**GPS camera quadcopter: product brief**

**Who it is for**
- Families and first-time pilots who want aerial video for a toy-shop price.
- It holds its position by GPS, streams 720-line video over Wi-Fi and answers our 2.4 GHz transmitter, which is sold with it but developed separately.

**Who makes it**
- We mould and assemble plastic toys: 60,000 of these a year.
- No moulding tool may have more than two side slides.
- Final assembly is by hand, with screwdrivers and small bench presses.
- Works cost: at most US$40 with battery, without transmitter.

**Size and mass**
- At most 370 x 370 mm over the turning blades, and 110 mm high.
- Under 250 g ready to fly.

**Flight**
- Electrical rating: 7.4 V, 22 W in hover.
- 9 minutes of hovering on one charge.
- Full thrust at least 1.6 times the weight.
- The GPS receiver needs a clear view of the sky, away from magnets.
- Lamps tell front from rear at dusk.

**Camera**
- Tilts by hand from level to at least 50 degrees down, and stays where it is set.

**Handling**
- The battery comes out without tools and charges outside the aircraft from a Micro-USB lead.
- The owner changes a broken propeller with one small screwdriver and takes nothing else apart.
- A hard landing puts 10 N upward on one foot. Nothing may break or stay bent.

**Environment**
- Dry weather, indoors and out. No protection against water is asked for.

# The design

## What hovering asks of each rotor

I budget 180 g but size the drive for 205 g, so each rotor lifts 0.205 x 9.81 / 4 = 0.50 N in hover. For a 154 mm propeller I estimate 6 mN m at 4,500 rpm. That is 0.006 x 471 = 2.8 W at the shaft, or 11.3 W for four. The other load cases are full thrust, 0.95 N at about 11 mN m per rotor, and the 10 N landing on one foot.

## Large slow propellers, cheap fast motors

| Choice | Option | Result |
|---|---|---|
| Propeller | 77 mm | Ideal hover power goes with 1/diameter: about 22.6 W at the shafts alone, over the rating |
| | **154 mm** | 11.3 W at the shafts; 16 mm left between the closest discs |
| Drive | Brushed motor, direct | 6 / 1.125 + 0.1 = 5.4 A; 5.4² x 1.15 ohm = 34 W of heat in a 5.4 g motor |
| | Brushless, direct | Six transistors a motor for its three phases; loses on the US$40 |
| | **Brushed motor, one gear stage** | About 1 A in hover, one switching transistor a motor |
| Frame | Separate arms on a hub | Ten mouldings if each arm and the hub are split for wiring |
| | **One clamshell for hub, arms and pods** | Two mouldings, about 209 mm across |
| Battery | Under the hub | 50 mm between camera ball and tail; the case is 68 mm long |
| | **Above the hub** | Slides out rearward; cells centred within 2 mm of the rotors' centre |

The price aim therefore settles on brushed motors. Their brushes wear: their life must be measured, and the buyer asked whether it is enough.

## Torque through the gears

Module 0.3 with 9 and 57 teeth gives 6.33 to 1. The motor yields 1.125 mN m an ampere, less 0.1 A of friction, and I take the mesh at 90%.

| | Needed | Given |
|---|---|---|
| Hover, continuous | 6 mN m | over 7.6 mN m at 1.3 A |
| Full thrust | 11 mN m | 12.8 mN m at 2.1 A |
| Speed at most | – | 42,400 / 6.33 = 6,700 rpm |

Teeth this small don't tolerate shells that shift. One carrier therefore holds the motor and both bearings, whose centres are 18 mm apart. Lift passes from the shaft's head through the gear hub and a shim into the lower bearing. The carrier's top is pressed into a three-spoked collar in the pod's deck, close under the propeller.

## Two frame halves that shrink differently

Each arm is a 16.5 mm tube with 1 mm walls, parted along its axis. The motor leads lie in its upper rail. A window 55.7 mm long leaves two rails, with a screwed post between them.

Opposite pod screws are 257 mm apart. A 0.15% difference in shrinkage is 0.39 mm, or 0.19 mm at each end. Round sockets at the arms' roots centre the halves. Further out the sockets are 0.3 mm longer than wide, which gives ±0.25 mm along the arm; round ones would give ±0.1 mm and bind.

For the landing, I let the post carry no shear. Each rail then bends under 5 N x 28 mm = 140 N mm; over 6.4 mm³ that is 22 MPa. The moment at the window's inner end adds 10 N x 95 mm / 13.4 mm / 14 mm² = 5 MPa. ABS yields at about 40 MPa.

## A body that slides onto a closed frame

An upper and a lower body shell would need a seam across the nose. Instead two flanks close round the camera, video board and battery bay, and their slots slide onto the hub from the front. A silver shell covers nose, roof and belly in one piece, and a rear housing closes the slots.

The GPS module lies under the roof, facing up, about 100 mm from the nearest motor. The camera sits in a ball on two trunnions. On each, an O-ring of 1 mm cord in a 0.8 mm gap is squeezed 20% and holds the tilt. The ends of the bezel's slot are the stops.

The battery cartridge has two sprung side latches. Pinching their pads frees it. Its charging port is in the underside.

## Pieces, materials and what moulding asks

At 60,000 a year, injection moulding suits every plastic piece. I keep most undercuts out of the tools with open slots and ribs along the draw. The arm's middle piece, the hub dome and each flank need two slides, a propeller one.

| Pieces | Material | Process |
|---|---|---|
| Frame halves, middle pieces, pod tops, flanks, rear housing, bezel, camera halves, button, battery case | ABS | Moulded |
| Legs, silver shell | ABS | Moulded, painted |
| Pod rings, hub domes, lens ring | ABS | Moulded, bright plated |
| Lamp lenses, dark strip | PC, tinted | Moulded |
| Propellers, two of each hand | PP, tough in a knock | Moulded |
| Carriers | PA6-GF30, stiff round the mesh | Moulded |
| Gears; pinions | Acetal; PA6, an unlike pair | Moulded |
| Rotor shafts | Stainless steel 304 | Headed, knurled, drilled, ground |
| Foam pads and tape | Foam | Die-cut |
| Boards | FR4 | Etched and populated |

Bought parts are the 8.5 x 23 mm coreless motors, 2 x 5 x 2.5 mm bearings, a two-cell 650 mAh pack with charging circuit, camera and GPS modules, connectors, a switch, shims, O-rings and screws.

## Leads

- Battery: a soldered pair to the main board, for 9 A at most.
- Motors and lamps: keyed plugs under the main board.
- Control antenna: a bared 31 mm quarter wave in the rear right arm's lower rail.
- Camera: a ribbon to the video board just behind it.

## Order of assembly and service

1. Build the drives on the bench and screw them into the upturned upper frame.
2. Add middle pieces, lamps and main board; plug in; close with 30 screws.
3. Fit pod rings, tops and legs.
4. Close the flanks round the camera, slide the body on and screw it to the hub.
5. Plug in through the open nose; fit the shell, then the tail.
6. Snap each dome into its propeller on a bench press. On a mounted rotor that force would pass through the bearings.
7. Fit the propellers with one cross screw each, then the battery.

## Check against the brief

- **Size:** met; 330 x 327 mm over the turning blades (limit 370 x 370), 97.4 mm high (limit 110).
- **Mass:** to be tested. The budget is 180 g, but the 1 mm walls bring my estimate to about 205 g, still under 250 g.
- **7.4 V:** met by two cells in series.
- **22 W:** to be tested. Motors take about 4 x 4.7 = 19 W and electronics up to 3 W, so there is no margin. Losses in the transistors and flyback diodes must be added, and mass saved if the total passes 22 W.
- **9 minutes:** to be tested; 4.8 Wh x 80% / 22 W = 10.5 minutes.
- **Thrust:** to be tested; 3.8 N against 2.0 N at 205 g is 1.9 times.
- **GPS view:** clear by layout; reception to be tested. The roof's silver paint must hold no metal flake.
- **Magnets:** nearest motor about 100 mm away; the compass's error at full throttle, with the battery just below, has to be measured.
- **Position hold, video, control:** GPS, 720-line camera and both antennas are in; hold and range to be tested.
- **Lamps:** blue-tinted in front, red-tinted behind; visibility at dusk to be tested.
- **Camera:** range met, 3 degrees up to 60 down (level to 50 asked); holding in flight to be tested.
- **Battery:** met; no tools, Micro-USB port on the cartridge. Fatigue of the latches to be tested.
- **Propeller change:** met; one screw. The dome stays in its propeller, so spares include one.
- **10 N landing:** to be tested; 27 MPa calculated in the rails.
- **Dry use:** met; the pods are vented and unsealed.
- **Two slides at most, hand assembly:** met, though 62 screws cost labour.
- **US$40:** not costed; parts and labour must be priced before tools are ordered. Brushed motors, the two-piece frame and shared screws serve it.

The slender slotted arms have two weak spots. I estimate their first resonance at 60 to 90 Hz, and hover is at 75 Hz, with the main board screwed down hard. Shaken there, its flight sensors could mislead the controller and drop the aircraft on someone, blades turning. The controller therefore needs a filter that follows the rotors' speed, worked out from each motor's voltage and current, and takes this shaking out of the sensors' signals. It isn't in the design yet, and must be before release. A level fall from 0.2 to 0.45 m may also bend the arms for good. Both need early tests; if the arms still mislead the sensors or stay bent, a lower window must leave deeper rails.

design.py (build123d, millimetres) builds the pieces and their assembly, and ends with product, the parts list, where each made piece names the folder of its shop programs. Its other words: bodies: what moves as one, the first standing still; joins: how the copies of a body hold; joints: a tree, each at 0 in the pose drawn; after: joints that move first; holds_by: the pair that keeps a setting, or hand, or load; stops: copies that meet at the end of a range; couples: gears, screws, belts and cables; followers: pushed along until they touch; cables: drawn only; order: each copy with the way it comes from, and how far; show: about six seconds of the product at work; comes_out: pulls right out; limbs: a latch, tab or flap that bends as part of its piece; yearly: how many are made in a year; spec: the ratings, loads, sizes and flows of such a product; drives: what moves each axis; balances: it walks, flies, swims or balances. Part 1 of 3:

FILE: design.py
"""GPS camera quadcopter: a clamshell arm frame with four geared rotor drives, and a wedge body that slides onto it.

The nose points to -y and the aircraft's left is +x. Pieces of a pod are built about their rotor's axis with +x outward,
pieces of an arm about the frame's centre with the arm along +x, and both keep their heights above the feet
unless they are placed by an origin of their own.
"""
import functools
import math

from build123d import *


# Mouldings and their screws
WALL = 1.0
DRAFT = 0.6
SCREW_D, PILOT_D, PILOT_LAND, CLEAR_D = 1.7, 1.35, 2.8, 1.9  # thread-forming screws
BOSS_D, WELL_D, WELL_BOSS_D = 3.6, 3.5, 5.3
GRIP = 0.06  # interference of a push fit whose piece is then shut in
PLAY = 0.2  # of a moulded spigot or slot
GLUE_GAP = 0.1  # play of a cemented spigot
SEAT = 1.2  # plastic under a screw's head

# Rotor layout
REACH = 122.5
ARM_ANGLES = {"front left": -44, "front right": -136, "rear right": 134, "rear left": 46}
# Diagonal rotors share a hand (1 is anticlockwise from above), or the aircraft could not hold its heading:
# the rear left one therefore takes the hand of the front right one
HANDS = {"front left": 1, "front right": -1, "rear right": 1, "rear left": -1}
BLADE_POSE = {"front left": 1, "front right": 184, "rear right": 3, "rear left": 3}

# Arms
ARM_R, ARM_Z, ARM_RISE = 8.25, 45.6, 6
WINDOW_FROM, WINDOW_TO, WINDOW_H, WINDOW_R = 40, 95.7, 9.4, 3.8
POST_AT, POST_D, POST_FLARE = 66.3, 7.7, 3.2
ARM_SCREWS = [(34, -4.1), (34, 4.1), (POST_AT, 0), (100.2, -4.1), (100.2, 4.1)]
ARM_JOINT = 0.9  # the bosses meet this far under the parting
ARM_SLOT = 0.3  # the halves shrink unequally, so the sockets and wells beyond an arm's root are this much longer than wide
LENS_BASE, LENS_H, LENS_FLANGE = 96.5, 4.6, 1.1
LENS_ROWS = [(0, 10.4, LENS_H), (5, 10, 4.48), (9, 8.8, 4.38), (12.5, 6.4, 4.2), (14.8, 3, 3.4)]  # from the base: width, height
LAMP_BOARD = (10, 5.6, 0.8)
LAMP_BOARD_AT, LAMP_BOARD_DROP, LAMP_PADS = 92.2, 0.85, [(3.8, 1.25), (3.8, -1.25)]

# Hub of the frame
HUB_X, HUB_FRONT, HUB_REAR, HUB_STEP_Y, HUB_STEP = 16, -23, 22, -15.4, 1.2
HUB_LOW, HUB_HIGH = 39.3, 56.5
HUB_SCREWS = [(-12.6, 0.3), (12.6, 0.3)]
HUB_JOINT_Z = 49.5
HUB_FRONT_PORT, HUB_REAR_PORT = (10.4, 42.6, 54.6), (4.5, 42.6, 52.6)  # half width, bottom, top
HUB_FOOT, HUB_FOOT_H, HUB_FOOT_DROP = (10.8, 19.3), 4.8, 0.27  # two bosses that the body is screwed to
ROOT_SLOT_X, ROOT_SLOTS = (16.3, 17.6), (1.3, 5)  # two drain slots under each arm's root: from and to, either side of its keel
MAIN_BOARD = (26.8, 42, 0.8)
MAIN_BOARD_AT = (0, -0.5, 47.6)
MAIN_BOARD_SCREWS, MAIN_BOARD_PEGS = [(-10.6, -6), (10.6, 7)], [(10.6, -6), (-10.6, 7)]
GPS_SOCKET_X, VIDEO_SOCKET_X, MOTOR_SOCKET_AT, LAMP_SOCKET_AT = -6.3, 7, (10.6, 17.6), (11.2, 12.1)
POWER_PADS, ANTENNA_PADS = [(2.5, -12.9), (-2.5, -12.9)], [(-4.6, 17.1), (-4.6, 15.7)]  # plus and minus; core and braid
ANTENNA_FROM, ANTENNA_L = 60, 31  # the bared quarter wave, along the rear right arm
MAIN_BOARD_NOTCH_D, BOARD_HOLE_D, BOARD_PEG_D = 6.4, 2.0, 1.5
BAROMETER_AT, BAROMETER_FOAM, FOAM_R = (5.2, -7.2), (5, 5, 3), 1

# Pods
POD_R, POD_FLOOR, POD_LOW, POD_SPLIT, POD_HIGH, DECK_Z = 16.25, 36.2, 42.3, 57, 73, 73.5  # the seam of the two shells
PILOT_SEAT_D, COLLAR_H, DECK_VENT_R, SPOKE_W = 6.9, 2.4, 11.5, 2.6  # the deck's collar holds the carrier's tube
POD_SCREWS, POD_JOINT_Z = [(5.6, -10.6), (5.6, 10.6)], 62
POD_PLAY = 0.25  # between the lower pod and the upper barrel or the motor's cup
VENT_ANGLES, VENT_SPAN = (90, 126, 162, 198, 234, 270), 24
FLOOR_VENT_R, INNER_VENT_R, INNER_VENT_ANGLES, INNER_VENT_SPAN, VENT_W = 11.8, 7.4, (108, 180, 252), 48, 2
TOP_VENT_R, TOP_VENT_W = 10.4, 1.7
RING_IN_R, RING_OUT_R, RING_H = 11.9, 15, 2
TOP_R, TOP_H, TOP_HOLE_D = 12.8, 4.2, 7.4
PEG_R, PEG_ANGLES, PEG_D, PEG_DEPTH = 10.9, (0, 108, 252), 1.8, 3

# Legs
LEG_W, LEG_TOP_W, LEG_H, LEG_BACK, FOOT_R = 13.6, 13.1, 68.2, 10.4, 3.2
LEG_FACE = [(14, -1), (15.75, 19), (16.45, 40)]  # radius about the rotor, height
LEG_SLOT_W, LEG_SLOT_LOW, LEG_SLOT_HIGH = 6.8, 9.3, 32.2
TONGUE_W, TONGUE_ROOT, TONGUE_TOP, TONGUE_R, TONGUE_SLIT = 7.4, 57.3, 67.2, 15.6, 1.0
WING_W, WING_LOW, WING_HIGH = 15.2, 43, 62
RAIL_POCKETS = [(2.2, 16), (47, 56.3)]  # between them the rails are solid, to bear a knock on the foot
CHANNEL_TOP, LEDGE_Z, LEDGE_W, LEDGE_PLAY, BARB = 62.6, 65.2, 4.6, 0.1, 0.65
LEG_CORNER_R, TONGUE_NICK = 0.8, (3.4, 0.5)  # the nick at the tongue's root: width, depth

# Rotor drive
MODULE, PINION_TEETH, GEAR_TEETH, SHIFT = 0.3, 9, 57, 0.3
PINION_THINNING, GEAR_THINNING, MESH_PLAY = 0.02, 0.04, 0.03  # the mesh runs with its centres 0.1 off either way
CENTRES = MODULE * (PINION_TEETH + GEAR_TEETH) / 2 + MESH_PLAY
GEAR_Z, GEAR_W, PINION_Z, PINION_W, PINION_BORE, PINION_LEAD = 45, 2.4, 44.7, 3.2, 1.0, 0.15
MOTOR_D, MOTOR_L, MOTOR_Z, MOTOR_SHAFT_D, MOTOR_SHAFT_OUT = 8.5, 23, 48.6, 1.0, 4.2
MOTOR_KNURL_D, MOTOR_KNURL_L, MOTOR_END_PLAY = 1.08, 3, 0.4
CRUSH_RIBS, CRUSH_RIB_R, CRUSH = 6, 0.4, 0.04
SHAFT_D, SHAFT_L, SHAFT_HEAD, SHAFT_TIP, KNURL_D, KNURL_L, CROSS_HOLE_D = 2, 42.5, (3.2, 0.7), 0.3, 2.1, 5.5, 1.25
BEARING_D, BEARING_W, BEARING_Z = 5, 2.5, (52, 70)  # MR52ZZ
SHAFT_FLAT, SHAFT_FLAT_Z = 0.35, 80  # the flat clocks the propeller to the cross hole
SHIM_D, SHIM_T, END_PLAY, PIP_D = 3.2, 0.3, 0.3, 2  # at rest the shaft's head drops by its end play onto the pod's pip
CARRIER_Z, CARRIER_TUBE_D, MOTOR_CUP_D, MOTOR_CUP_LOW = 60, 7.2, MOTOR_D + 1.9, MOTOR_Z - 0.85

# Propellers
PROP_R, HUB_D, HUB_Z, HUB_TOP, SLEEVE_D, SLEEVE_LOW = 77, 10.4, 87.3, 93.4, 6.5, 78.5
# Radius, then y and z of the leading edge, y and z of the trailing edge, thickness at the crown and at the edges
ROOT_ROWS = [(2.5, 3.9, 91.6, -3.8, 88.9, 4.2, 1.7), (4.7, 4.8, 91.85, -4.8, 88.75, 2.8, 1.05), (6.8, 5.6, 92.05, -5.6, 88.6, 1.85, 0.65)]  # the blend into the hub
BLADE_ROWS = [(9, 6.3, 92.2, -6.3, 88.5, 1.5, 0.5), (17, 8.5, 92.6, -8.6, 88.2, 1.25, 0.5), (26, 9.6, 92.9, -9.8, 88.1, 1.1, 0.55), (38, 9, 93, -9.3, 88.4, 0.95, 0.6),
              (51, 7.9, 92.9, -8.4, 89, 0.9, 0.65), (64, 6.9, 92.8, -7.5, 89.5, 0.85, 0.65), (79, 5.8, 92.6, -6.5, 90.1, 0.8, 0.7)]
BLADE_CAMBER, TIP_R = 0.045, 4.5
PROP_SCREW_D, PROP_PILOT_D, PROP_SCREW_Z, PROP_SCREW_SEAT, PROP_SEAT_Z, PROP_VENT_D = 1.2, 0.95, 83, 2.3, 77.5, 1.1
DOME_D, DOME_H, DOME_SKIRT_D, DOME_SKIRT_L = 8.6, 4, 6.2, 2.8
DOME_BEAD, DOME_BEAD_DEPTH, DOME_GRIP = 0.15, 1.6, 0.02  # the bead is as high as the hub can strip from its core
DOME_SOCKET_DEPTH, GATE_POST_D, GATE_POST_AT = 3, 1.3, (0, -1.25)

# Silver shell, from the roof's tail round the nose to the belly's: (y, z) on the centre line, on the crease,
# on the edge
CREASE_X, EDGE_X, WAIST_X = 14.7, 20, 16
BODY_ROWS = [((60, 97.2), (60, 95.4), (60, 92.2), (60, 60.6)),
             ((30, 93.9), (30, 92.1), (30, 88.9), (30, 60.4)),
             ((3, 90.4), (4, 88.9), (5, 85.8), (6, 60.2)),
             ((-20, 84.3), (-18, 83.2), (-16, 80.8), (-10, 59.8)),
             ((-41, 75.5), (-37.7, 74.6), (-34, 72.9), (-21, 58.4)),
             ((-57.2, 66.7), (-54, 65.2), (-48, 64.7), (-27.5, 55.6)),
             ((-67, 59.2), (-63.6, 58), (-56, 57.9), (-30.2, 52.2)),
             ((-70.8, 52.5), (-67.1, 51.6), (-58.6, 52), (-31, 49)),
             ((-68.5, 45.3), (-64.5, 45), (-56.1, 46), (-30.6, 46)),
             ((-61.6, 35.3), (-58, 36), (-49.4, 36.5), (-28.6, 41.6)),
             ((-52.4, 24.3), (-48.5, 25.3), (-40.8, 26.3), (-24.6, 37.2)),
             ((-44.2, 16), (-40.2, 17.7), (-33, 18.6), (-20.6, 34.8)),
             ((-36, 11.3), (-32.5, 13.4), (-26.5, 14.8), (-16.5, 33.6)),
             ((-22, 9.7), (-20, 11.8), (-16, 13.3), (-9, 33)),
             ((10, 10.4), (10, 12.3), (10, 13.6), (12, 33)),
             ((34, 11.8), (34, 13.7), (34, 15), (35, 33.2)),
             ((60, 13.3), (60, 15.2), (60, 16.5), (60, 33.4))]
CROWN_WALL, LIP_X = 1.7, 19
CROWN_WALLS = [1.2, 1.2, *[CROWN_WALL] * 8, 1.4, 1.3, 1.3, *[1.15] * 4]  # on the centre line, row by row: thick under the groove
ROOF_TAIL, BELLY_TAIL = (35.5, 43.5), (24.5, 32.5)  # y at the corners and in the middle
SHELL_TILT = 4.4  # the shell leaves its core, and goes on, along this slope
NOSE_SEAT, NOSE_PEG_X, NOSE_POST_D, EAR, TAB_HOLE_D = (-49.75, 43), 6.5, 2.8, 1.2, 2.1
SHELL_SCREW_X, SHELL_SCREW_SEAT, KEEPER_X = 9.2, 1.7, 5.4  # screws through the bay's end wall, and ribs that keep its socket down
# The ends of roof and belly hook on wedges of the rear housing: y and z of each wedge's tip, and its side
HOOKS, HOOK_DEPTH, HOOK_W, HOOK_ANGLE = [(36.7, 91.9, 1), (22.2, 13.95, -1)], 2.8, 6, 5.2
GROOVE_R, GROOVE_DEPTH = 9, 1.0
STRIP_W, STRIP_LOW, STRIP_HIGH, STRIP_TILT, STRIP_SINK = 4.3, (-65, 40.4), (-14, 85.6), 20, 0.7
# Camera recess, from outside in: (y, z) of its top and bottom, half width
RECESS_RINGS = [((-68.2, 36.6), (-37.9, 10.9), 15.2), ((-55, 34.7), (-36.3, 12.7), 11.7), ((-50, 34.3), (-35, 13), 10.9)]
BEZEL_R, BEZEL_RISE, SCOOP_FROM = 30, 3.1, 6.5

# Camera
PIVOT_Y, PIVOT_Z, TILT_RANGE = -36, 26.6, (-3, 60)
BALL_R, BARREL_D, BARREL_L, LENS_RING_L = 8, 10.4, 11.6, 1.6
BALL_SPIGOT_D, RING_SPIGOT_D = 13.7, 8.6
TRUNNION_D, TRUNNION_X, COLLAR_X, TRUNNION_BOSS_D = 3.4, 12.3, 8.3, 5.4
ORING_D, ORING_CORD, ORING_X, ORING_GROOVE = 2, 1, 10.7, 1.4  # squeezed 20% between its groove and the flank's bore
LENS_D, HOLDER_W, HOLDER_FRONT, HOLDER_BACK = 7, 8, 2.8, 1.7  # M7 lens in its holder
RIBBON_TAIL_W = 12.5  # 24 ways at 0.5
VIDEO_BOARD, VIDEO_BOARD_AT = (29.2, 33, 0.8), (0, -4, 29)
VIDEO_MODULE_AT, CARD_SLOT = (-3, 7.6), 1.2
VIDEO_LEADS = [(11.4, -3.75 - 1.5 * k) for k in range(4)]

# Flanks and rear housing
SLOT_PLAY = 0.15
SEAM = [(23.5, 8), (17, 22), (17, 29), (22.2, 38.2), (22.2, 58.4), (18.5, 61), (18.5, 73.3), (22, 75.4), (33, 75.6), (35.5, 95)]
GILL = [(-17, 58), (-28, 61.2), (-42.5, 61.3), (-50, 54.5), (-50.3, 50), (-41.5, 35.8), (-28, 33.4), (-17, 35)]  # it runs out into the waist
GILL_SLITS = [((-36.6, 60.7), (-42, 60.8)), ((-44, 59.2), (-49.3, 54.4)), ((-40.5, 36.2), (-33, 34.8))]
RIB = 1.25  # at its root
FLANK_PINS, FLANK_POST_D, FLANK_PIN_D = [(-43, 39.5), (-6, 77.7), (-5, 19)], 3.2, 1.4
TAIL_SCREWS = [(14.2, 17.6, 19.5), (14.2, 33.2, 81)]  # x, y of the boss's end, z
# Height, half width, y of the rear face
TAIL_ROWS = [(9, 19.3, 32), (16, 18.4, 26.4), (24, 17.1, 21.6), (31, 16.2, 23.2), (39, 16, 27.3), (48, 16, 31), (57, 16, 33.7), (66, 16.5, 35.6), (76, 17.5, 37.8), (86, 18.7, 40.2), (96, 19.8, 42.6)]
BUTTON_Z, BUTTON_D, BUTTON_L, BUTTON_SEAT_Y, BUTTON_PLAY, SWITCH_TRAVEL = 31, 6, 4.4, 20, 0.35, 0.25
BUTTON_TRAVEL = BUTTON_PLAY + SWITCH_TRAVEL
SWITCH_BOARD, SWITCH_SCREW_X, SWITCH_LEAD_Y, SWITCH_H = (21, 11, 1.0), 7.6, -4.3, 1.5
SWITCH_LEADS = [(1.6 * k, SWITCH_LEAD_Y) for k in (-1, 0, 1)]
SWITCH_BOARD_Y = BUTTON_SEAT_Y - WALL - BUTTON_PLAY - SWITCH_H
GPS_SIZE, GPS_Y, TAPE_SIZE, TAPE_R, TAPE_T = 18, 17, 16, 2, 1

# Battery cartridge
CASE_W, CASE_H, CASE_FRONT, CASE_REAR, CASE_Z, CASE_LEAD = 28, 17.6, -32, 36.2, 66.95, 1.3
PACK, PACK_BOARD = (25.5, 45.5, 14.2), 3.5  # two 702542 cells in their wrap, behind their circuit board; the case leaves 10% for swelling
USB, USB_MOUTH, USB_OUT = (7.5, 2.5), (6.9, 1.85, 3.5), 0.8  # Micro-USB B receptacle, for charging
CELL_PAD, CELL_PAD_SQUEEZE, BULKHEAD_Y = (24, 4.5, 2), 0.6, -24.5
BAY_PLAY = 0.2
CASE_SCREWS = [(-9.9, -27.6), (9.9, -27.6), (-4.1, 26.9), (4.1, 26.9)]
TOP_SCREWS = [(-3.3, 31.9), (3.3, 31.9)]
BAR_Y, LATCH_T, LATCH_H, BARB_H, CATCH_Y, LATCH_BARB, LATCH_PLAY, LATCH_STROKE = 22.45, 1.1, 7, 14, 29.6, 0.8, 0.4, 1.9
PAD_Y, PAD_X, PAD_H, PAD_RIBS, PAD_RIB_D = (25.4, 35.8), (17, 17.8), 8.4, 5, 1.1  # the ribbed finger pads, at their front and rear; they stand proud of the tail
XT30, XT30_NOSE, XT30_LEAD = (10.2, 5.2), (8.4, 3.6, 5.4), 0.5  # plug body, its nose, and their lead-in


# ---------------------------------------------------------------- sketching helpers

SIDE = Plane.YZ  # (y, z), with its normal along +x
FRONT = Plane((0, 0, 0), x_dir=(-1, 0, 0), z_dir=(0, 1, 0))  # (-x, z), with its normal along +y


def tan(degrees):
    return math.tan(math.radians(degrees))


def polar(radius, degrees):
    return radius * math.cos(math.radians(degrees)), radius * math.sin(math.radians(degrees))


def via(u, v):
    """A point of an outline that an arc passes through."""
    return u, v, "arc"


def outline(points):
    """A face on XY. A point (u, v, r) is a corner rounded to r."""
    edges = []
    for k, a in enumerate(points):
        b, c = points[(k + 1) % len(points)], points[(k + 2) % len(points)]
        if a[-1] != "arc":
            edges.append(Edge.make_three_point_arc(a[:2], b[:2], c[:2]) if b[-1] == "arc" else Edge.make_line(a[:2], b[:2]))
    face = Face(Wire(edges))
    for p in points:
        if len(p) == 3 and p[2] != "arc":
            face = face.fillet_2d(p[2], [face.vertices().sort_by_distance(p[:2])[0]])
    return face


def oblong(u0, u1, v0, v1, radius=0):
    return [(u, v, radius) if radius else (u, v) for u, v in ((u0, v0), (u1, v0), (u1, v1), (u0, v1))]


def mirrored(points):
    """A whole outline from its half at u > 0."""
    return [*points, *((-p[0], *p[1:]) for p in reversed(points) if p[0])]


def slot(a, b, width):
    a, b = Vector(a), Vector(b)
    along = (b - a).normalized() * (width / 2)
    across = Vector(-along.Y, along.X)
    flat = lambda p: (p.X, p.Y)
    return [flat(a + across), via(*flat(a - along)), flat(a - across), flat(b - across), via(*flat(b + along)), flat(b + across)]


def arc_slot(radius, width, middle, span, round_ends=False):
    a, b, lo, hi = middle - span / 2, middle + span / 2, radius - width / 2, radius + width / 2
    if not round_ends:
        return [polar(lo, a), via(*polar(lo, middle)), polar(lo, b), polar(hi, b), via(*polar(hi, middle)), polar(hi, a)]
    end = math.degrees(width / 2 / radius)
    return [polar(lo, a + end), via(*polar(lo, middle)), polar(lo, b - end), via(*polar(radius, b)),
            polar(hi, b - end), via(*polar(hi, middle)), polar(hi, a + end), via(*polar(radius, a))]


def prism(sketch, h0, h1, draft=0.0, on=Plane.XY):
    """An outline extruded from h0 to h1 along a plane's normal; with draft it narrows toward h1."""
    face, height = sketch if isinstance(sketch, Face) else outline(sketch), h1 - h0
    solid = Solid.extrude_taper(face, face.normal_at() * abs(height), draft) if draft else Solid.extrude(face, (0, 0, height))
    if solid.center().Z * height < 0:
        solid = solid.mirror(Plane.XY)
    return solid.moved(on.location * Pos(0, 0, h0))


def pin(d, h0, h1, at=(0, 0), draft=0.0, on=Plane.XY):
    """A round post, d across at h0. With draft it narrows toward h1, with a negative draft it widens."""
    base, length = Plane((*at, h0), z_dir=(0, 0, h1 - h0)), abs(h1 - h0)
    post = Solid.make_cone(d / 2, d / 2 - length * tan(draft), length, base) if draft else Solid.make_cylinder(d / 2, length, base)
    return post.moved(on.location)


def turned(points, on=Plane.XY):
    """An outline of (radius, height) revolved about a plane's normal."""
    return Solid.revolve(outline(points).moved(Plane.XZ.location), 360, Axis.Z).moved(on.location)


def bore(d, h0, h1, at=(0, 0), lead=0.3, on=Plane.XY):
    """A hole that opens at h0, with a lead-in."""
    way, r = math.copysign(1, h1 - h0), d / 2
    return turned([(0, h0), (r + lead, h0), (r, h0 + way * lead), (r, h1), (0, h1)]).moved(on.location * Pos(*at))


def pilot(h0, h1, at=(0, 0), on=Plane.XY):
    """A screw's pilot hole that opens at h0: a lead-in, a straight land, then draft."""
    way, r = math.copysign(1, h1 - h0), PILOT_D / 2
    points = [(0, h0), (r + 0.2, h0), (r, h0 + way * 0.2), (r, h0 + way * PILOT_LAND), (r - (abs(h1 - h0) - PILOT_LAND) * tan(0.8), h1), (0, h1)]
    return turned(points).moved(on.location * Pos(*at))


def well(seat, mouth, at=(0, 0), on=Plane.XY):
    """The room for a screw's head, from its seat out to mouth, and the clearance hole beyond the seat."""
    way, r = math.copysign(1, seat - mouth), WELL_D / 2
    past = seat + way * (SEAT + 0.1)
    points = [(0, mouth), (r + abs(seat - mouth) * tan(DRAFT), mouth), (r, seat), (CLEAR_D / 2, seat), (CLEAR_D / 2, past), (0, past)]
    return turned(points).moved(on.location * Pos(*at))


def cut(*solids):
    add(list(solids), mode=Mode.SUBTRACT)


# ---------------------------------------------------------------- arm frame

ARM = Plane((0, 0, ARM_Z), x_dir=(1, 0, tan(ARM_RISE)), z_dir=(-tan(ARM_RISE), 0, 1))  # x along the arm's axis
ARM_ALONG = Plane(ARM.origin, x_dir=(0, 1, 0), z_dir=ARM.x_dir)  # (across, up), with its normal along the arm
ARM_SIDE = Plane(ARM.origin, x_dir=ARM.x_dir, z_dir=(0, -1, 0))  # (along, up), with its normal across the arm
POD = Plane.XY.shift_origin((REACH, 0, 0))
ARMS = {name: Rot(0, 0, angle) for name, angle in ARM_ANGLES.items()}
PODS = {name: arm * Pos(REACH, 0, 0) for name, arm in ARMS.items()}
PEGS = [polar(PEG_R, angle) for angle in PEG_ANGLES]
MOTOR_SCREWS = PEGS[1:]
HUB_FEET = [(way * HUB_FOOT[0], HUB_FOOT[1]) for way in (1, -1)]
HUB_VENTS = [oblong(-5, 5, y, y + 9, 2) for y in (-12.5, 3.5)]  # over and under the main board


def arm_height(r):
    return ARM_Z + r * tan(ARM_RISE)


def under_parting():
    """All that lies under one arm's parting, which follows the arm's axis and runs level through the pod."""
    knee = (POD_SPLIT - ARM_Z) / tan(ARM_RISE)
    return prism([(0, 0), (0, ARM_Z), (knee, POD_SPLIT), (220, POD_SPLIT), (220, 0)], -220, 220, on=Plane.XZ)


def arm_tube(inset=0.0, to=REACH - 11):
    return pin(2 * (ARM_R - inset), 9.5, to, on=ARM_ALONG)


def window(grow=0.0):
    return oblong(WINDOW_FROM - grow, WINDOW_TO + grow, -WINDOW_H / 2 - grow, WINDOW_H / 2 + grow, WINDOW_R + grow)


def pod_barrel(side, inset=0.0):
    """The pod above (1) or below (-1) the parting, running a little past it."""
    past = POD_SPLIT - side * (2 + inset)
    radius = lambda z: POD_R - inset - side * (z - POD_SPLIT) * tan(DRAFT)
    if side > 0:
        rim, deck = POD_HIGH - 0.45 * inset, DECK_Z - inset
        return turned([(0, past), (radius(past), past), (radius(rim), rim), (RING_OUT_R + 0.3 - 0.45 * inset, deck), (0, deck)], POD)
    rim = POD_LOW + 0.6 * inset
    sag = rim - POD_FLOOR - inset
    dome = (radius(rim) ** 2 + sag ** 2) / (2 * sag)
    middle = via(8, POD_FLOOR + inset + dome - math.sqrt(dome ** 2 - 64))
    return turned([(0, past), (radius(past), past), (radius(rim), rim), middle, (0, POD_FLOOR + inset)], POD)


def leg_notch():
    """The upper barrel's opening for the leg."""
    half = LEG_TOP_W / 2 + 0.1
    return prism(mirrored([(half + 0.14, POD_SPLIT - 3), (half, LEG_H + 0.3, LEG_CORNER_R)]), REACH + 12.5, REACH + 19, on=SIDE)


def leg_channel():
    """The T-slot in the lower pod that the leg slides up."""
    back, front, wing, neck = LEG_BACK - 0.37, LEG_BACK + WALL + 0.38, WING_W / 2 + 0.37, LEG_W / 2 + 0.17
    section = [(back, -wing), (front, -wing), (front, -neck), (19, -neck), (19, neck), (front, neck), (front, wing), (back, wing)]
    return prism(section, POD_FLOOR - 0.5, CHANNEL_TOP + 0.01, DRAFT, POD)


def leg_ledge():
    """A bracket on the channel's back wall, which reaches out to just behind the leg's tongue."""
    back, reach, low = LEG_BACK - WALL, TONGUE_R - WALL - LEDGE_PLAY, LEDGE_Z - SEAT
    with BuildPart() as ledge:
        add(prism(oblong(back, LEG_BACK - 0.07, -LEDGE_W / 2, LEDGE_W / 2), CHANNEL_TOP - 0.5, LEDGE_Z, on=POD))
        add(prism(oblong(back, 18, -LEDGE_W / 2, LEDGE_W / 2), low, LEDGE_Z, on=POD))
        add(prism([(REACH + LEG_BACK - 0.5, TONGUE_ROOT + 0.5), (REACH + reach - 0.5, low), (REACH + LEG_BACK - 0.5, low)], -WALL / 2, WALL / 2, on=Plane.XZ))
        add(turned([(0, 0), (reach - 0.4, 0), (reach - 0.4, low), (reach, low + 0.6), (reach, LEDGE_Z), (0, LEDGE_Z)], POD), mode=Mode.INTERSECT)
    return ledge.part


def long_hole(d, h0, h1, at=(0, 0), draft=0.0, on=Plane.XY):
    """A hole drawn out along the arm, d wide at h0. With a negative draft it widens toward h1."""
    (x, y), mouth = at, d - 2 * abs(h1 - h0) * tan(draft)
    return prism(slot((x - ARM_SLOT / 2, y), (x + ARM_SLOT / 2, y), mouth), h1, h0, -draft, on)


def long_well(seat, mouth, at):
    """The room for a screw's head and the clearance hole above it, both drawn out along the arm."""
    return long_hole(WELL_D, seat, mouth, at, -DRAFT).fuse(long_hole(CLEAR_D, seat, seat + SEAT + 0.1, at))


def frame_wells():
    """(place, height of the seat) of each screw in one arm and its pod."""
    return [*((at, arm_height(at[0]) - ARM_JOINT - SEAT) for at in ARM_SCREWS), *(((REACH + x, y), POD_JOINT_Z - ARM_JOINT - SEAT) for x, y in POD_SCREWS)]


@functools.cache
def arm_half(side):
    """One arm and its pod: the half above (1) or below (-1) the parting."""
    with BuildPart() as arm:
        add([arm_tube(), pod_barrel(side)])
        cut(arm_tube(WALL), pod_barrel(side, WALL), prism(window(), -10, 10, on=ARM_SIDE))
        add(under_parting(), mode=Mode.SUBTRACT if side > 0 else Mode.INTERSECT)
        if side > 0:
            cut(leg_notch(), pin(2 * DECK_VENT_R, DECK_Z - 2, DECK_Z + 1, on=POD))
            # Three spokes carry the collar that grips the carrier at its upper bearing
            collar = DECK_Z - WALL - COLLAR_H
            add([prism(slot((0, 0), at, SPOKE_W), DECK_Z - WALL, DECK_Z, on=POD) for at in PEGS])
            add(pin(PILOT_SEAT_D + 2 * WALL, collar, DECK_Z, draft=-DRAFT, on=POD))
            cut(bore(PILOT_SEAT_D - GRIP, collar, DECK_Z, on=POD))
            # Bosses of the arm's screws
            for r, t in ARM_SCREWS:
                end = arm_height(r) - ARM_JOINT
                if t:
                    add([pin(BOSS_D, end, end + 10, (r, t), -DRAFT) & arm_tube(WALL / 2), prism(oblong(r - 1.3, r + 1.3, t, 2.2 * t), end + 10, end + 1.5, DRAFT) & arm_tube(WALL / 2)])
                else:
                    straight = end + 2.8  # the middle piece is pressed onto this length
                    add([pin(BOSS_D, end, straight, (r, t)), pin(BOSS_D, straight, end + 10, (r, t), -DRAFT) & arm_tube(WALL / 2)])
                cut(pilot(end, end + 6.5, (r, t)))
            # Bosses of the pod's screws and of the drive's, and the post that backs the motor
            ceiling = DECK_Z - WALL / 2
            for at in POD_SCREWS:
                add(pin(BOSS_D, POD_JOINT_Z - ARM_JOINT, DECK_Z, at, -DRAFT, POD))
                cut(pilot(POD_JOINT_Z - ARM_JOINT, POD_JOINT_Z + 8.5, at, POD))
            for x, y in MOTOR_SCREWS:
                add(pin(BOSS_D, CARRIER_Z, DECK_Z, (x, y), -DRAFT, POD))
                add(prism(slot((1.1 * x, 1.1 * y), (1.5 * x, 1.5 * y), WALL + 0.15), ceiling, CARRIER_Z + 0.5, DRAFT, POD) & pod_barrel(1, WALL / 2))
                cut(pilot(CARRIER_Z, CARRIER_Z + 6.2, (x, y), POD))
            add(pin(1.6, MOTOR_Z + MOTOR_L + MOTOR_END_PLAY, ceiling, (-CENTRES - 2.6, 0), -DRAFT, POD))
            # Sockets for the pod top's pegs
            add(pin(BOSS_D, DECK_Z - PEG_DEPTH, DECK_Z, PEGS[0], -DRAFT, POD))
            cut(*(bore(PEG_D + GLUE_GAP, DECK_Z, DECK_Z - PEG_DEPTH - 1.5, at, 0.15, POD) for at in PEGS))
        else:
            # Wells of the arm's screws, each with a socket for the upper boss: round at the root, where they centre the halves, and slots further out
            for r, t in ARM_SCREWS:
                top = arm_height(r) - 0.3
                add(pin(WELL_BOSS_D, top, top - 10, (r, t), -DRAFT) & arm_tube(WALL / 2))
                if t:
                    add(prism(oblong(r - 1.5, r + 1.5, t, 2.2 * t), top - 6, top - 0.1, DRAFT) & arm_tube(WALL / 2))
                socket = pin if r < WINDOW_FROM else long_hole
                cut(socket(BOSS_D + PLAY, arm_height(r) - ARM_JOINT, top + 1, (r, t)))
            # The leg's channel and the wells of the pod's screws rise past the parting into the upper barrel
            room = POD_R - WALL - POD_PLAY
            fill = (pod_barrel(-1, WALL / 2) & under_parting()).fuse(pin(2 * room, POD_SPLIT - 1, CHANNEL_TOP, draft=DRAFT, on=POD))
            add(prism(oblong(LEG_BACK - 1.3, 18, -WING_W / 2 - 1.3, WING_W / 2 + 1.3), POD_FLOOR - 0.5, CHANNEL_TOP, DRAFT, POD) & fill)
            for x, y in POD_SCREWS:
                add(pin(WELL_BOSS_D, POD_JOINT_Z - 0.3, POD_FLOOR, (x, y), -DRAFT, POD) & fill)
                add(prism(slot((x, y), (1.5 * x, 1.5 * y), 3.6), POD_FLOOR, POD_SPLIT - 0.3, DRAFT, POD) & fill)
                cut(long_hole(BOSS_D + PLAY, POD_JOINT_Z - ARM_JOINT, POD_JOINT_Z, (x, y), on=POD))
            cut(leg_channel(), *((well if at[0] < WINDOW_FROM else long_well)(seat, seat - 24, at) for at, seat in frame_wells()))
            # A shallow relief in the wall beside the motor's cup
            cut(pin(MOTOR_CUP_D + 2 * POD_PLAY, CARRIER_Z, MOTOR_CUP_LOW - POD_PLAY, (-CENTRES, 0), DRAFT, POD))
            # The ledge for the leg's barb, and the pip that keeps the shaft up while its propeller is off
            add(leg_ledge())
            add(pin(PIP_D, POD_FLOOR + WALL / 2, GEAR_Z - SHAFT_HEAD[1] - END_PLAY, draft=2, on=POD))
            vents = [arc_slot(FLOOR_VENT_R, VENT_W, a, VENT_SPAN) for a in VENT_ANGLES] + [arc_slot(INNER_VENT_R, VENT_W, a, INNER_VENT_SPAN) for a in INNER_VENT_ANGLES]
            cut(*(prism(vent, POD_FLOOR - 1, POD_LOW + 0.5, on=POD) for vent in vents))
    return arm.part


def hub_plan(inset=0.0):
    x, front, step = HUB_X - inset, HUB_FRONT + inset, HUB_STEP_Y + inset
    return mirrored([(x - HUB_STEP, front), (x - HUB_STEP, step), (x, step), (x, HUB_REAR - inset)])


def hub_box(side, inset=0.0):
    return prism(hub_plan(inset), ARM_Z + 2 - side * (2.5 + inset), HUB_HIGH - inset if side > 0 else HUB_LOW + inset, DRAFT)


def hub_ports():
    """Openings for the plugs in the hub's front and rear walls."""
    ports = []
    for (half, low, high), y in ((HUB_FRONT_PORT, HUB_FRONT), (HUB_REAR_PORT, HUB_REAR)):
        ports.append(prism(mirrored([(half - 0.2, low), (half, ARM_Z + 2), (half - 0.2, high)]), y - 1.6, y + 1.6, on=FRONT))
    return ports


@functools.cache
def under_frame_parting():
    return Part().fuse(*(under_parting().moved(arm) for arm in ARMS.values()))


def hub_half(side):
    with BuildPart() as hub:
        add(hub_box(side))
        cut(hub_box(side, WALL), *hub_ports())
        cut(*(prism(vent, HUB_LOW - 1, HUB_HIGH + 1) for vent in HUB_VENTS))
        cut(*(arm_tube(WALL - 0.1, 36).moved(arm) - prism(hub_plan(1.5), 0, 90) for arm in ARMS.values()))
        add(under_frame_parting(), mode=Mode.SUBTRACT if side > 0 else Mode.INTERSECT)
    return hub.part


def four_arms(side):
    return [arm_half(side).moved(arm) - prism(hub_plan(WALL - 0.15), 0, 90) for arm in ARMS.values()]


def on_main_board(x, y):
    return MAIN_BOARD_AT[0] + x, MAIN_BOARD_AT[1] + y


def make_upper_frame():
    with BuildPart() as frame:
        add(hub_half(1))
        # Bosses of the two centre screws, and the main board's bosses and pegs
        ceiling, board_top = HUB_HIGH - WALL / 2, MAIN_BOARD_AT[2] + MAIN_BOARD[2]
        for x, y in HUB_SCREWS:
            add(pin(BOSS_D, HUB_JOINT_Z, ceiling, (x, y), -DRAFT))
            add(prism(oblong(x, math.copysign(HUB_X - 0.5, x), y - 0.6, y + 0.6), ceiling, HUB_JOINT_Z + 1, DRAFT))
            cut(pilot(HUB_JOINT_Z, ceiling - 0.1, (x, y)))
        for at in MAIN_BOARD_SCREWS:
            add(pin(BOSS_D, board_top, ceiling, on_main_board(*at), -DRAFT))
            cut(pilot(board_top, board_top + 6, on_main_board(*at)))
        for at in MAIN_BOARD_PEGS:
            add([pin(2.6, board_top, ceiling, on_main_board(*at), -DRAFT), pin(BOARD_PEG_D, board_top, board_top - 1.6, on_main_board(*at), 3)])
        add(four_arms(1))
    return frame.part


def root_slots():
    slots = []
    for angle in ARM_ANGLES.values():
        side = math.copysign(1, polar(1, angle)[0])
        x = [side * v for v in ROOT_SLOT_X]
        keel = sum(x) / 2 * tan(angle)
        slots += [prism(oblong(*x, *(keel + way * v for v in ROOT_SLOTS)), HUB_LOW - 1, ARM_Z) for way in (1, -1)]
    return slots


def make_lower_frame():
    with BuildPart() as frame:
        add(hub_half(-1))
        # Wells of the two centre screws
        for x, y in HUB_SCREWS:
            add(pin(WELL_BOSS_D - 0.2, HUB_JOINT_Z, HUB_LOW + WALL / 2, (x, y), -DRAFT) & prism(hub_plan(WALL + 0.15), 0, 90))
            add(prism(oblong(x, math.copysign(HUB_X - 0.5, x), y - 1.9, y + 1.9), HUB_LOW + WALL / 2, ARM_Z + 0.8, DRAFT))
            cut(well(HUB_JOINT_Z - SEAT, HUB_LOW - 1, (x, y)))
        add(four_arms(-1))
        # Feet that the flanks' ledges are screwed to
        foot = HUB_LOW - HUB_FOOT_DROP
        for at in HUB_FEET:
            add([pin(BOSS_D + 0.2, HUB_LOW + WALL / 2, foot + HUB_FOOT_H, at, DRAFT), pin(BOSS_D + 0.2, HUB_LOW + WALL / 2, foot, at)])
            cut(pilot(foot, foot + HUB_FOOT_H + 0.01, at))
        cut(*root_slots())
    return frame.part


def make_middle_piece():
    """The liner of an arm's window: it covers the leads in the rails, and its post hides a screw."""
    post, half = Plane((POST_AT, 0, arm_height(POST_AT))), WINDOW_H / 2
    with BuildPart() as liner:
        for way in (1, -1):
            add(prism(window(WALL - 0.05), 0, way * ARM_R, DRAFT, ARM_SIDE))
        for way in (1, -1):
            cut(prism(window(-0.12), way * ARM_R, 0, DRAFT, ARM_SIDE))
        # The post, flared into both rails
        r, flare = POST_D / 2, POST_FLARE
        foot = [(r, half - flare), via(r + 0.3 * flare, half - 0.28 * flare), (r + 0.85 * flare, half + 0.1), (r + 0.85 * flare, half + 0.4), (0, half + 0.4)]
        add(turned([*((p[0], -p[1], *p[2:]) for p in reversed(foot)), *foot], ARM.shift_origin(post.origin - ARM.x_dir * 0.16)))
        add(arm_tube(WALL + 0.1), mode=Mode.INTERSECT)
        # Its stepped bore grips the upper boss until the lower frame shuts it in; the gap in the outer end takes the lens
        cut(long_hole(WELL_BOSS_D + PLAY, -0.2, -8, draft=-DRAFT, on=post), pin(BOSS_D - GRIP, -ARM_JOINT, 2, on=post), pin(BOSS_D + 0.1, 1.9, 8, draft=-DRAFT, on=post))
        cut(prism(oblong(WINDOW_TO - 2, WINDOW_TO + 2, -LENS_H / 2 - 0.1, LENS_H / 2 + 0.1), -10, 10, on=ARM_SIDE))
    return liner.part


def lens_pocket():
    width, low = LAMP_BOARD[1] / 2 + 0.2, -LAMP_BOARD_DROP - 0.15
    high = low + LAMP_BOARD[2] + 0.35
    return prism(mirrored([(width, low), (width, high), (width - 0.9, high), (width - 0.9, 1.05)]), LENS_BASE + LENS_FLANGE, LAMP_BOARD_AT - LAMP_BOARD[0] / 2 - 0.1, 0.5, ARM_ALONG)


def make_lamp_lens():
    with BuildPart() as lens:
        for back, width, height in LENS_ROWS:
            with BuildSketch(ARM_ALONG.offset(LENS_BASE - back)):
                RectangleRounded(width, height, 1.2)
        loft()
        # Flange, trapped between the middle piece and the screw bosses
        add(prism(oblong(-6.1, 6.1, -3.3, 3.3, 1), LENS_BASE, LENS_BASE + LENS_FLANGE, on=ARM_ALONG))
        for t in (-2.7, -0.9, 0.9, 2.7):
            for way in (1, -1):
                cut(pin(1.6, LENS_BASE, LENS_BASE - 16, (t, way * (LENS_H / 2 + 0.62)), -0.8, ARM_ALONG))
        cut(lens_pocket())
    return lens.part


# ---------------------------------------------------------------- pods and legs

def make_pod_ring():
    with BuildPart() as ring:
        with BuildSketch(Plane.XZ):
            with BuildLine():
                Polyline((TOP_R, RING_H), (RING_IN_R, RING_H), (RING_IN_R, 0), (RING_OUT_R, 0), (RING_OUT_R, 0.7))
                RadiusArc((RING_OUT_R, 0.7), (TOP_R, RING_H), -2.6)
            make_face()
        revolve(axis=Axis.Z)
        cut(turned([(RING_IN_R + 0.9, 0), (RING_OUT_R - 0.9, 0), (RING_OUT_R - 1.2, 0.7), (RING_IN_R + 1, 1.05)]))  # cored from below
    return ring.part


def pod_top_dome(inset=0.0):
    low = -0.5 if inset else 0
    return turned([(0, low), *([] if inset else [(TOP_R, 0)]), (TOP_R - inset * 0.9, low or 0.4), via(10.9 - 0.7 * inset, 2.5 - 0.8 * inset), (8.2 - 0.3 * inset, TOP_H - 0.5 - inset), (3, TOP_H - inset), (0, TOP_H - inset)])


def make_pod_top():
    """Built on the ring's top face."""
    with BuildPart() as top:
        add(pod_top_dome())
        cut(pod_top_dome(WALL), pin(TOP_HOLE_D, 0, TOP_H + 1))
        # Pegs
        for at in PEGS:
            add([pin(PEG_D, 1.7, -RING_H - PEG_DEPTH + 0.4, at), pin(PEG_D, -RING_H - PEG_DEPTH + 0.4, -RING_H - PEG_DEPTH, at, 30)])
        cut(*(prism(arc_slot(TOP_VENT_R, TOP_VENT_W, a, VENT_SPAN, True), 0, TOP_H + 1) for a in VENT_ANGLES))
    return top.part


def leg_outline(inset=0.0):
    half, top = LEG_W / 2 - inset, LEG_TOP_W / 2 - inset
    return mirrored([(half, inset, FOOT_R - inset), (half, LEG_FACE[2][1]), (top, LEG_H - inset, LEG_CORNER_R)])


def leg_face(inset=0.0):
    (r0, z0), (r1, z1), (r2, z2) = LEG_FACE
    return turned([(0, z0), (r0 - inset, z0), via(r1 - inset, z1), (r2 - inset, z2), (r2 - inset, LEG_H + 1), (0, LEG_H + 1)])


def leg_scoop(inset=0.0):
    """What lies outside the leg's middle panel, which sinks toward both ends of the slot."""
    profile = [(14.2, 0), (13.8, LEG_SLOT_LOW + 1), (14.9, LEG_SLOT_HIGH - 1), (16.6, TONGUE_ROOT - 1.5)]
    return turned([(20, 0), *((r - inset, z) for r, z in profile), (20, TONGUE_ROOT - 1.5)])

def make_leg():
    half, slit = LEG_SLOT_W / 2, TONGUE_W / 2 + TONGUE_SLIT
    with BuildPart() as leg:
        add(prism(leg_outline(), LEG_BACK, 18, DRAFT, SIDE) & leg_face())
        # Hollow from behind: two pockets in each rail and one at each end of the slot
        for way in (1, -1):
            pockets = [oblong(way * (half + WALL + 0.08), way * (LEG_W / 2 - WALL - 0.12), *heights) for heights in RAIL_POCKETS]
            cut(*(prism(pocket, LEG_BACK, 18, DRAFT, SIDE) & leg_face(WALL) for pocket in pockets))
        for low, high in ((WALL, LEG_SLOT_LOW - WALL), (LEG_SLOT_HIGH + WALL, TONGUE_ROOT - WALL)):
            cut((prism(oblong(-half, half, low, high), LEG_BACK, 18, DRAFT, SIDE) & leg_face(WALL)) - leg_scoop(WALL))
        cut(prism(oblong(-half - 0.05, half + 0.05, 0.5, TONGUE_ROOT), 18, LEG_BACK, DRAFT, SIDE) & leg_scoop())
        cut(prism(oblong(-half + 0.05, half - 0.05, LEG_SLOT_LOW, LEG_SLOT_HIGH), LEG_BACK, 18, DRAFT, SIDE))
        # The tongue between the rails' tops, with the nick at its root; its barb juts from its back and snaps over the pod's ledge
        cut(prism(oblong(-slit, slit, TONGUE_ROOT, LEG_H + 1), LEG_BACK, 18, DRAFT, SIDE))
        blade = turned(oblong(TONGUE_R - WALL, TONGUE_R, TONGUE_ROOT - 0.9, TONGUE_TOP))
        add(blade & prism(oblong(-TONGUE_W / 2, TONGUE_W / 2, 0, LEG_H), 0, 18, on=SIDE))
        (width, depth), inner, low = TONGUE_NICK, TONGUE_R - WALL, LEDGE_Z + 0.05
        cut(prism(oblong(-width / 2, width / 2, TONGUE_ROOT - depth, TONGUE_ROOT + depth), TONGUE_R, 18, on=SIDE))
        barb = [(inner + 0.5, low), (inner - BARB, low), (inner - BARB, low + 0.5), (inner, TONGUE_TOP - 0.2), (inner + 0.5, TONGUE_TOP - 0.2)]
        add(turned(barb) & prism(oblong(-LEDGE_W / 2, LEDGE_W / 2, 0, LEG_H), 0, 18, on=SIDE))
        # Wings that run in the channel's grooves
        for way in (1, -1):
            add(prism(oblong(way * (LEG_W / 2 - 0.7), way * WING_W / 2, WING_LOW, WING_HIGH), LEG_BACK, LEG_BACK + WALL, on=SIDE))
    return leg.part


# ---------------------------------------------------------------- rotor drives

def teeth(count, shift, thinning):
    """An involute wheel's outline, with a tooth on +x."""
    pitch = MODULE * count / 2
    base, tip, root = pitch * math.cos(math.radians(20)), pitch + MODULE * (1 + shift), pitch - MODULE * (1.25 - shift)
    involute = lambda r: math.sqrt((r / base) ** 2 - 1) - math.acos(base / r) if r > base else 0
    thick = MODULE * (math.pi / 2 + 2 * shift * tan(20)) - thinning
    half = lambda r: math.degrees(thick / 2 / pitch + involute(pitch) - involute(r))
    start = max(base, root)
    middle, points = (start + tip) / 2, []
    for k in range(count):
        at = lambda r, way: polar(r, 360 * k / count + way * half(r))
        flank = [at(start, -1), via(*at(middle, -1)), at(tip, -1), at(tip, 1), via(*at(middle, 1)), at(start, 1)]
        points += [at(root, -1), *flank, at(root, 1)] if root < base else flank
    return outline(points)


def make_spur_gear():
    hub = BEARING_Z[0] - SHIM_T - GEAR_Z
    with BuildPart() as gear:
        extrude(teeth(GEAR_TEETH, -SHIFT, GEAR_THINNING), GEAR_W, dir=(0, 0, 1))
        cut(turned([(2.3, GEAR_W), (2.5, WALL), (6.9, WALL), (7.1, GEAR_W)]))
        add(turned([(0, 0), (2.2, 0), (2.1, hub - 1), (SHIM_D / 2, hub), (0, hub)]))
        with PolarLocations(4.7, 5):
            Cylinder(1.8, 3 * WALL, mode=Mode.SUBTRACT)
        cut(bore(KNURL_D - 0.08, 0, hub, lead=0.2))
    return gear.part


def make_pinion():
    with BuildPart() as pinion:
        extrude(teeth(PINION_TEETH, SHIFT, PINION_THINNING), PINION_W, dir=(0, 0, 1))
        cut(bore(PINION_BORE, PINION_W, 0, lead=PINION_LEAD))
    return pinion.part


def make_rotor_shaft():
    """Its origin is under the head; the gear sits on the knurl."""
    r, (head_d, head_h) = SHAFT_D / 2, SHAFT_HEAD
    with BuildPart() as shaft:
        with BuildSketch(Plane.XZ):
            Polygon((0, -head_h), (head_d / 2 - 0.2, -head_h), (head_d / 2, 0.2 - head_h), (head_d / 2, 0), (KNURL_D / 2, 0), (KNURL_D / 2, KNURL_L),
                    (r, KNURL_L), (r, SHAFT_L - SHAFT_TIP), (r - SHAFT_TIP, SHAFT_L), (0, SHAFT_L), align=None)
        revolve(axis=Axis.Z)
        cut(pin(CROSS_HOLE_D, -2, 2, (0, PROP_SCREW_Z - GEAR_Z), on=FRONT))
        cut(prism(oblong(-r, r, r - SHAFT_FLAT, r), SHAFT_FLAT_Z - GEAR_Z, SHAFT_L))
    return shaft.part


def make_carrier():
    """One moulding holds both bearings and the motor, so that the shells cannot alter the mesh."""
    low, high, motor = BEARING_Z[0], BEARING_Z[1] + BEARING_W, (-CENTRES, 0)
    with BuildPart() as carrier:
        # The tube ends in a straight spigot for the deck's collar
        spigot, foot = PILOT_SEAT_D / 2, high - COLLAR_H - 0.1
        add([pin(CARRIER_TUBE_D, CARRIER_Z, low, draft=DRAFT), pin(CARRIER_TUBE_D + 0.2, CARRIER_Z, foot, draft=1)])
        add(turned([(0, foot), (spigot, foot), (spigot, high - 0.8), (spigot - 0.15, high), (0, high)]))
        add(pin(MOTOR_CUP_D, CARRIER_Z, MOTOR_CUP_LOW, motor, DRAFT))
        add(prism(oblong(-6, -2.8, -1, 1), CARRIER_Z, low + 1, DRAFT))
        for at in MOTOR_SCREWS:
            add(prism(slot((0, 0), at, 4.4), CARRIER_Z, CARRIER_Z - SEAT))
            add(prism(slot((0, 0), (0.7 * at[0], 0.7 * at[1]), 1.1), CARRIER_Z, CARRIER_Z - 4, DRAFT))
            cut(pin(CLEAR_D, CARRIER_Z + 1, CARRIER_Z - 2, at))
        # The motor's seat has draft, and straight crush ribs grip the can over its whole depth
        r = MOTOR_D / 2 + 0.02
        cut(turned([(0, 46), (2.2, 46), (2.2, MOTOR_Z), (r, MOTOR_Z), (r + 0.11, CARRIER_Z - 0.2), (r + 0.25, CARRIER_Z), (0, CARRIER_Z)]).moved(Pos(*motor)))
        rib = [(0, MOTOR_Z - 0.3), (CRUSH_RIB_R, MOTOR_Z - 0.3), (CRUSH_RIB_R, CARRIER_Z - 1.4), (0.1, CARRIER_Z - 0.4), (0, CARRIER_Z - 0.4)]
        with Locations(motor), PolarLocations(MOTOR_D / 2 - CRUSH + CRUSH_RIB_R, CRUSH_RIBS, 30):
            add(turned(rib))
        # Bearing seats, with shoulders for the outer rings
        cut(bore(BEARING_D - 0.03, low, low + BEARING_W, lead=0.2), bore(BEARING_D - 0.03, high, BEARING_Z[1], lead=0.2))
        cut(pin(4.4, low, CARRIER_Z, draft=DRAFT), pin(4.44, high, CARRIER_Z, draft=DRAFT))
    return carrier.part


def make_motor_can():
    """Coreless motor 8523; its origin is on the front face, and the shaft points to -z."""
    with BuildPart() as can:
        Cylinder(MOTOR_D / 2, MOTOR_L, align=(Align.CENTER, Align.CENTER, Align.MIN))
        chamfer(can.edges().filter_by(GeomType.CIRCLE), 0.3)
        cut(pin(MOTOR_SHAFT_D + 0.06, 0, MOTOR_L - 2))
    return can.part


def make_motor_shaft():
    """Ordered with a straight knurl, which bites into the pinion."""
    start = 0.4 - MOTOR_SHAFT_OUT
    with BuildPart() as shaft:
        add(pin(MOTOR_SHAFT_D, -MOTOR_SHAFT_OUT, MOTOR_L - 2.1))
        chamfer(shaft.edges().sort_by(Axis.Z)[0], 0.15)
        add(pin(MOTOR_KNURL_D, start, start + MOTOR_KNURL_L))
    return shaft.part


def ring(inner, outer, height):
    with BuildPart() as piece:
        with BuildSketch():
            Circle(outer / 2)
            Circle(inner / 2, mode=Mode.SUBTRACT)
        extrude(amount=height)
    return piece.part


def make_bearing_outer():
    return ring(3.6, BEARING_D, BEARING_W)


def make_bearing_inner():
    return ring(SHAFT_D, 3.5, BEARING_W)


def make_shim():
    return ring(SHAFT_D + 0.1, SHIM_D, SHIM_T)


def dome_bead(r, height):
    """The ring round the dome's skirt, with a lead-in below; its origin is on the hub's top face."""
    return turned([(0, 0.45 - DOME_BEAD_DEPTH), (r - 0.05, 0.45 - DOME_BEAD_DEPTH), (r + height, 0.2 - DOME_BEAD_DEPTH), (r + height, -0.1 - DOME_BEAD_DEPTH),
                   (r - 0.05, -0.75 - DOME_BEAD_DEPTH), (0, -0.75 - DOME_BEAD_DEPTH)])


def blade_line(row):
    """The leading edge, the crown and the trailing edge of a section's middle line."""
    r, y0, z0, y1, z1 = row[:5]
    return Vector(r, y0, z0), Vector(r, (y0 + y1) / 2, (z0 + z1) / 2 + BLADE_CAMBER * (y0 - y1)), Vector(r, y1, z1)


def blade_section(row):
    (lead, crown, trail), thick, edge = blade_line(row), Vector(0, 0, row[5] / 2), Vector(0, 0, row[6] / 2)
    return Wire([Edge.make_three_point_arc(lead + edge, crown + thick, trail + edge), Edge.make_line(trail + edge, trail - edge),
                 Edge.make_three_point_arc(trail - edge, crown - thick, lead - edge), Edge.make_line(lead - edge, lead + edge)])


def blade():
    root, span = (Solid.make_loft([blade_section(row) for row in rows]) for rows in ([*ROOT_ROWS, BLADE_ROWS[0]], BLADE_ROWS))
    tip = prism([(PROP_R - 12, 12), (PROP_R - 12, 7.2), (PROP_R, 5.4, TIP_R), (PROP_R, -6.1, TIP_R), (PROP_R - 12, -7.8), (PROP_R - 12, -12), (85, -12), (85, 12)], 80, 100)
    return root.fuse(span - tip)


def propeller(hand):
    end, r, rim, fit = BEARING_Z[1] + BEARING_W + 2 * END_PLAY, SLEEVE_D / 2, HUB_D / 2 - 0.25, SHAFT_D + 0.04
    with BuildPart() as prop:
        add(turned([(0, end), (SHIM_D / 2, end), (2, end + 0.8), (2.1, SLEEVE_LOW), (r - 0.09, SLEEVE_LOW), (r, HUB_Z),
                    (rim - 0.5, HUB_Z), via(rim - 0.2, HUB_Z + 0.15), (rim, HUB_Z + 0.6), via(HUB_D / 2, (HUB_Z + HUB_TOP) / 2), (rim, HUB_TOP - 0.3), (rim - 0.3, HUB_TOP), (0, HUB_TOP)]))
        one = blade() if hand > 0 else blade().mirror(Plane.XZ)
        add([one, one.rotate(Axis.Z, 180)])
        # The dome's socket with its groove
        cut(bore(DOME_SKIRT_D - DOME_GRIP, HUB_TOP, HUB_TOP - DOME_SOCKET_DEPTH, lead=0.2))
        cut(dome_bead(DOME_SKIRT_D / 2, DOME_BEAD).moved(Pos(0, 0, HUB_TOP)))
        # The bore has a flat, and ends in a cone that seats on the shaft's tip: so the screw's cross holes meet
        tip, flat = GEAR_Z + SHAFT_L, fit / 2 - SHAFT_FLAT
        seat = [(0, end), (fit / 2 + 0.15, end), (fit / 2 + 0.05, end + 0.15), (fit / 2, PROP_SEAT_Z), (fit / 2, tip - SHAFT_TIP - 0.02),
                (PROP_VENT_D / 2, tip - SHAFT_TIP + (SHAFT_D - PROP_VENT_D) / 2), (PROP_VENT_D / 2, HUB_TOP), (0, HUB_TOP)]
        cut(turned(seat) - prism([(flat + 0.5, SHAFT_FLAT_Z + 0.2), (flat, SHAFT_FLAT_Z + 0.9), (flat, HUB_TOP), (flat + 0.5, HUB_TOP)], -2, 2, on=SIDE))
        cut(pin(2.5, PROP_SCREW_SEAT, r + 1, (0, PROP_SCREW_Z), on=FRONT), pin(PROP_PILOT_D, r, -r - 1, (0, PROP_SCREW_Z), on=FRONT))
        # The melt enters by a post inside the dome's hollow, so that no gate stub stands on the dome's seat
        add(pin(GATE_POST_D, HUB_TOP - DOME_SOCKET_DEPTH, HUB_TOP, GATE_POST_AT, DRAFT))
    return prop.part


def make_propeller_ccw():
    return propeller(1)


def make_propeller_cw():
    return propeller(-1)


def make_hub_dome():
    """Its origin is on the hub's top face."""
    r, skirt = DOME_D / 2, DOME_SKIRT_D / 2
    ball, hollow = (r ** 2 + DOME_H ** 2) / (2 * DOME_H), skirt - WALL - 0.05
    with BuildPart() as dome:
        with Locations((0, 0, DOME_H - ball)):
            Sphere(ball)
        split(bisect_by=Plane.XY)
        add(turned([(0, -DOME_SKIRT_L), (skirt - 0.2, -DOME_SKIRT_L), (skirt, 0.3 - DOME_SKIRT_L), (skirt, 0), (0, 0)]))
        add(dome_bead(skirt, DOME_BEAD))
        cut(turned([(0, -DOME_SKIRT_L), (hollow + 0.06, -DOME_SKIRT_L), (hollow, DOME_H - 1.5, 1.2), (0, DOME_H - 1.5)]))
    return dome.part

# ---------------------------------------------------------------- body

CENTRE, CREASE, EDGE, WAIST = ([Vector(*row[k]) for row in BODY_ROWS] for k in range(4))
STATIONS = [sum((b - a).length for a, b in zip(CREASE[:k], CREASE[1:k + 1])) for k in range(len(CREASE))]
NOSE = Plane((0, *NOSE_SEAT), x_dir=(1, 0, 0), z_dir=(0, -1, -tan(SHELL_TILT)))  # (x, up), with its normal forward
STRIP = Plane((0, *STRIP_LOW), x_dir=(1, 0, 0), z_dir=(0, -1, tan(STRIP_TILT)))  # (x, up), with its normal outward
PIVOT = Pos(0, PIVOT_Y, PIVOT_Z)
SOCKET_WALL_Y = CASE_FRONT - 3.15
SHELL_SEAT = Plane((0, SOCKET_WALL_Y - 0.2, CASE_Z), x_dir=NOSE.x_dir, z_dir=NOSE.z_dir)  # where the shell's bosses meet the bay's end wall
# Where a peg and a screw of the shell pass a flank
FLANK_HOLES = [NOSE.from_local_coords((NOSE_PEG_X, 0, -EAR - SEAT / 2)), SHELL_SEAT.from_local_coords((SHELL_SCREW_X, 0, -SHELL_SCREW_SEAT / 2))]


def blend(a, b, share):
    return [p + (q - p) * share for p, q in zip(a, b)]


def inset(line, depth):
    """A side profile moved into the body, by one depth or by one for each row."""
    moved, depths = [], depth if isinstance(depth, list) else [depth] * len(line)
    for k, p in enumerate(line):
        steps = [b - a for a, b in zip(line[max(k - 1, 0):k + 1], line[max(k - 1, 0) + 1:k + 2])]
        way = sum((step / step.length ** 2 for step in steps), Vector()).normalized()
        moved.append(p + Vector(-way.Y, way.X) * depths[k])
    return moved


def side_curve(line, x):
    return Edge.make_spline([(x, p.X, p.Y) for p in line], parameters=STATIONS)


def side_section(line, x):
    """A side profile, closed behind the body."""
    curve = side_curve(line, x)
    return Wire([curve, Edge.make_line(curve @ 1, curve @ 0)])


def crowned(crown, *facets):
    """A body across x: a smooth crown from the centre line to the crease, then ruled facets. Each is (x, side profile)."""
    rows, end = [crown, *facets], facets[-1]
    lofts = [Solid.make_loft([side_section(crown[1], -crown[0]), side_section(crown[2], 0), side_section(crown[1], crown[0])])]
    lofts += [Solid.make_loft([side_section(row[1], way * row[0]) for row in pair], ruled=True) for way in (1, -1) for pair in zip(rows, rows[1:])]
    skin = [face for body in lofts for face in body.faces() if face.bounding_box().size.X > 0.01]
    solid = Solid(Shell([*skin, *(Face(side_section(end[1], way * end[0])) for way in (1, -1))]))
    return solid.fix()


def facet(x):
    return blend(CREASE, EDGE, (x - CREASE_X) / (EDGE_X - CREASE_X))


LIP = inset(facet(LIP_X + 0.55), 1.05)  # the shell's opening
SHELL_ROOM = (CREASE_X - 0.55, inset(CREASE, 1.05), inset(CENTRE, CROWN_WALLS))


@functools.cache
def shell_outside():
    return crowned((CREASE_X, CREASE, CENTRE), (EDGE_X + 0.5, facet(EDGE_X + 0.5)))
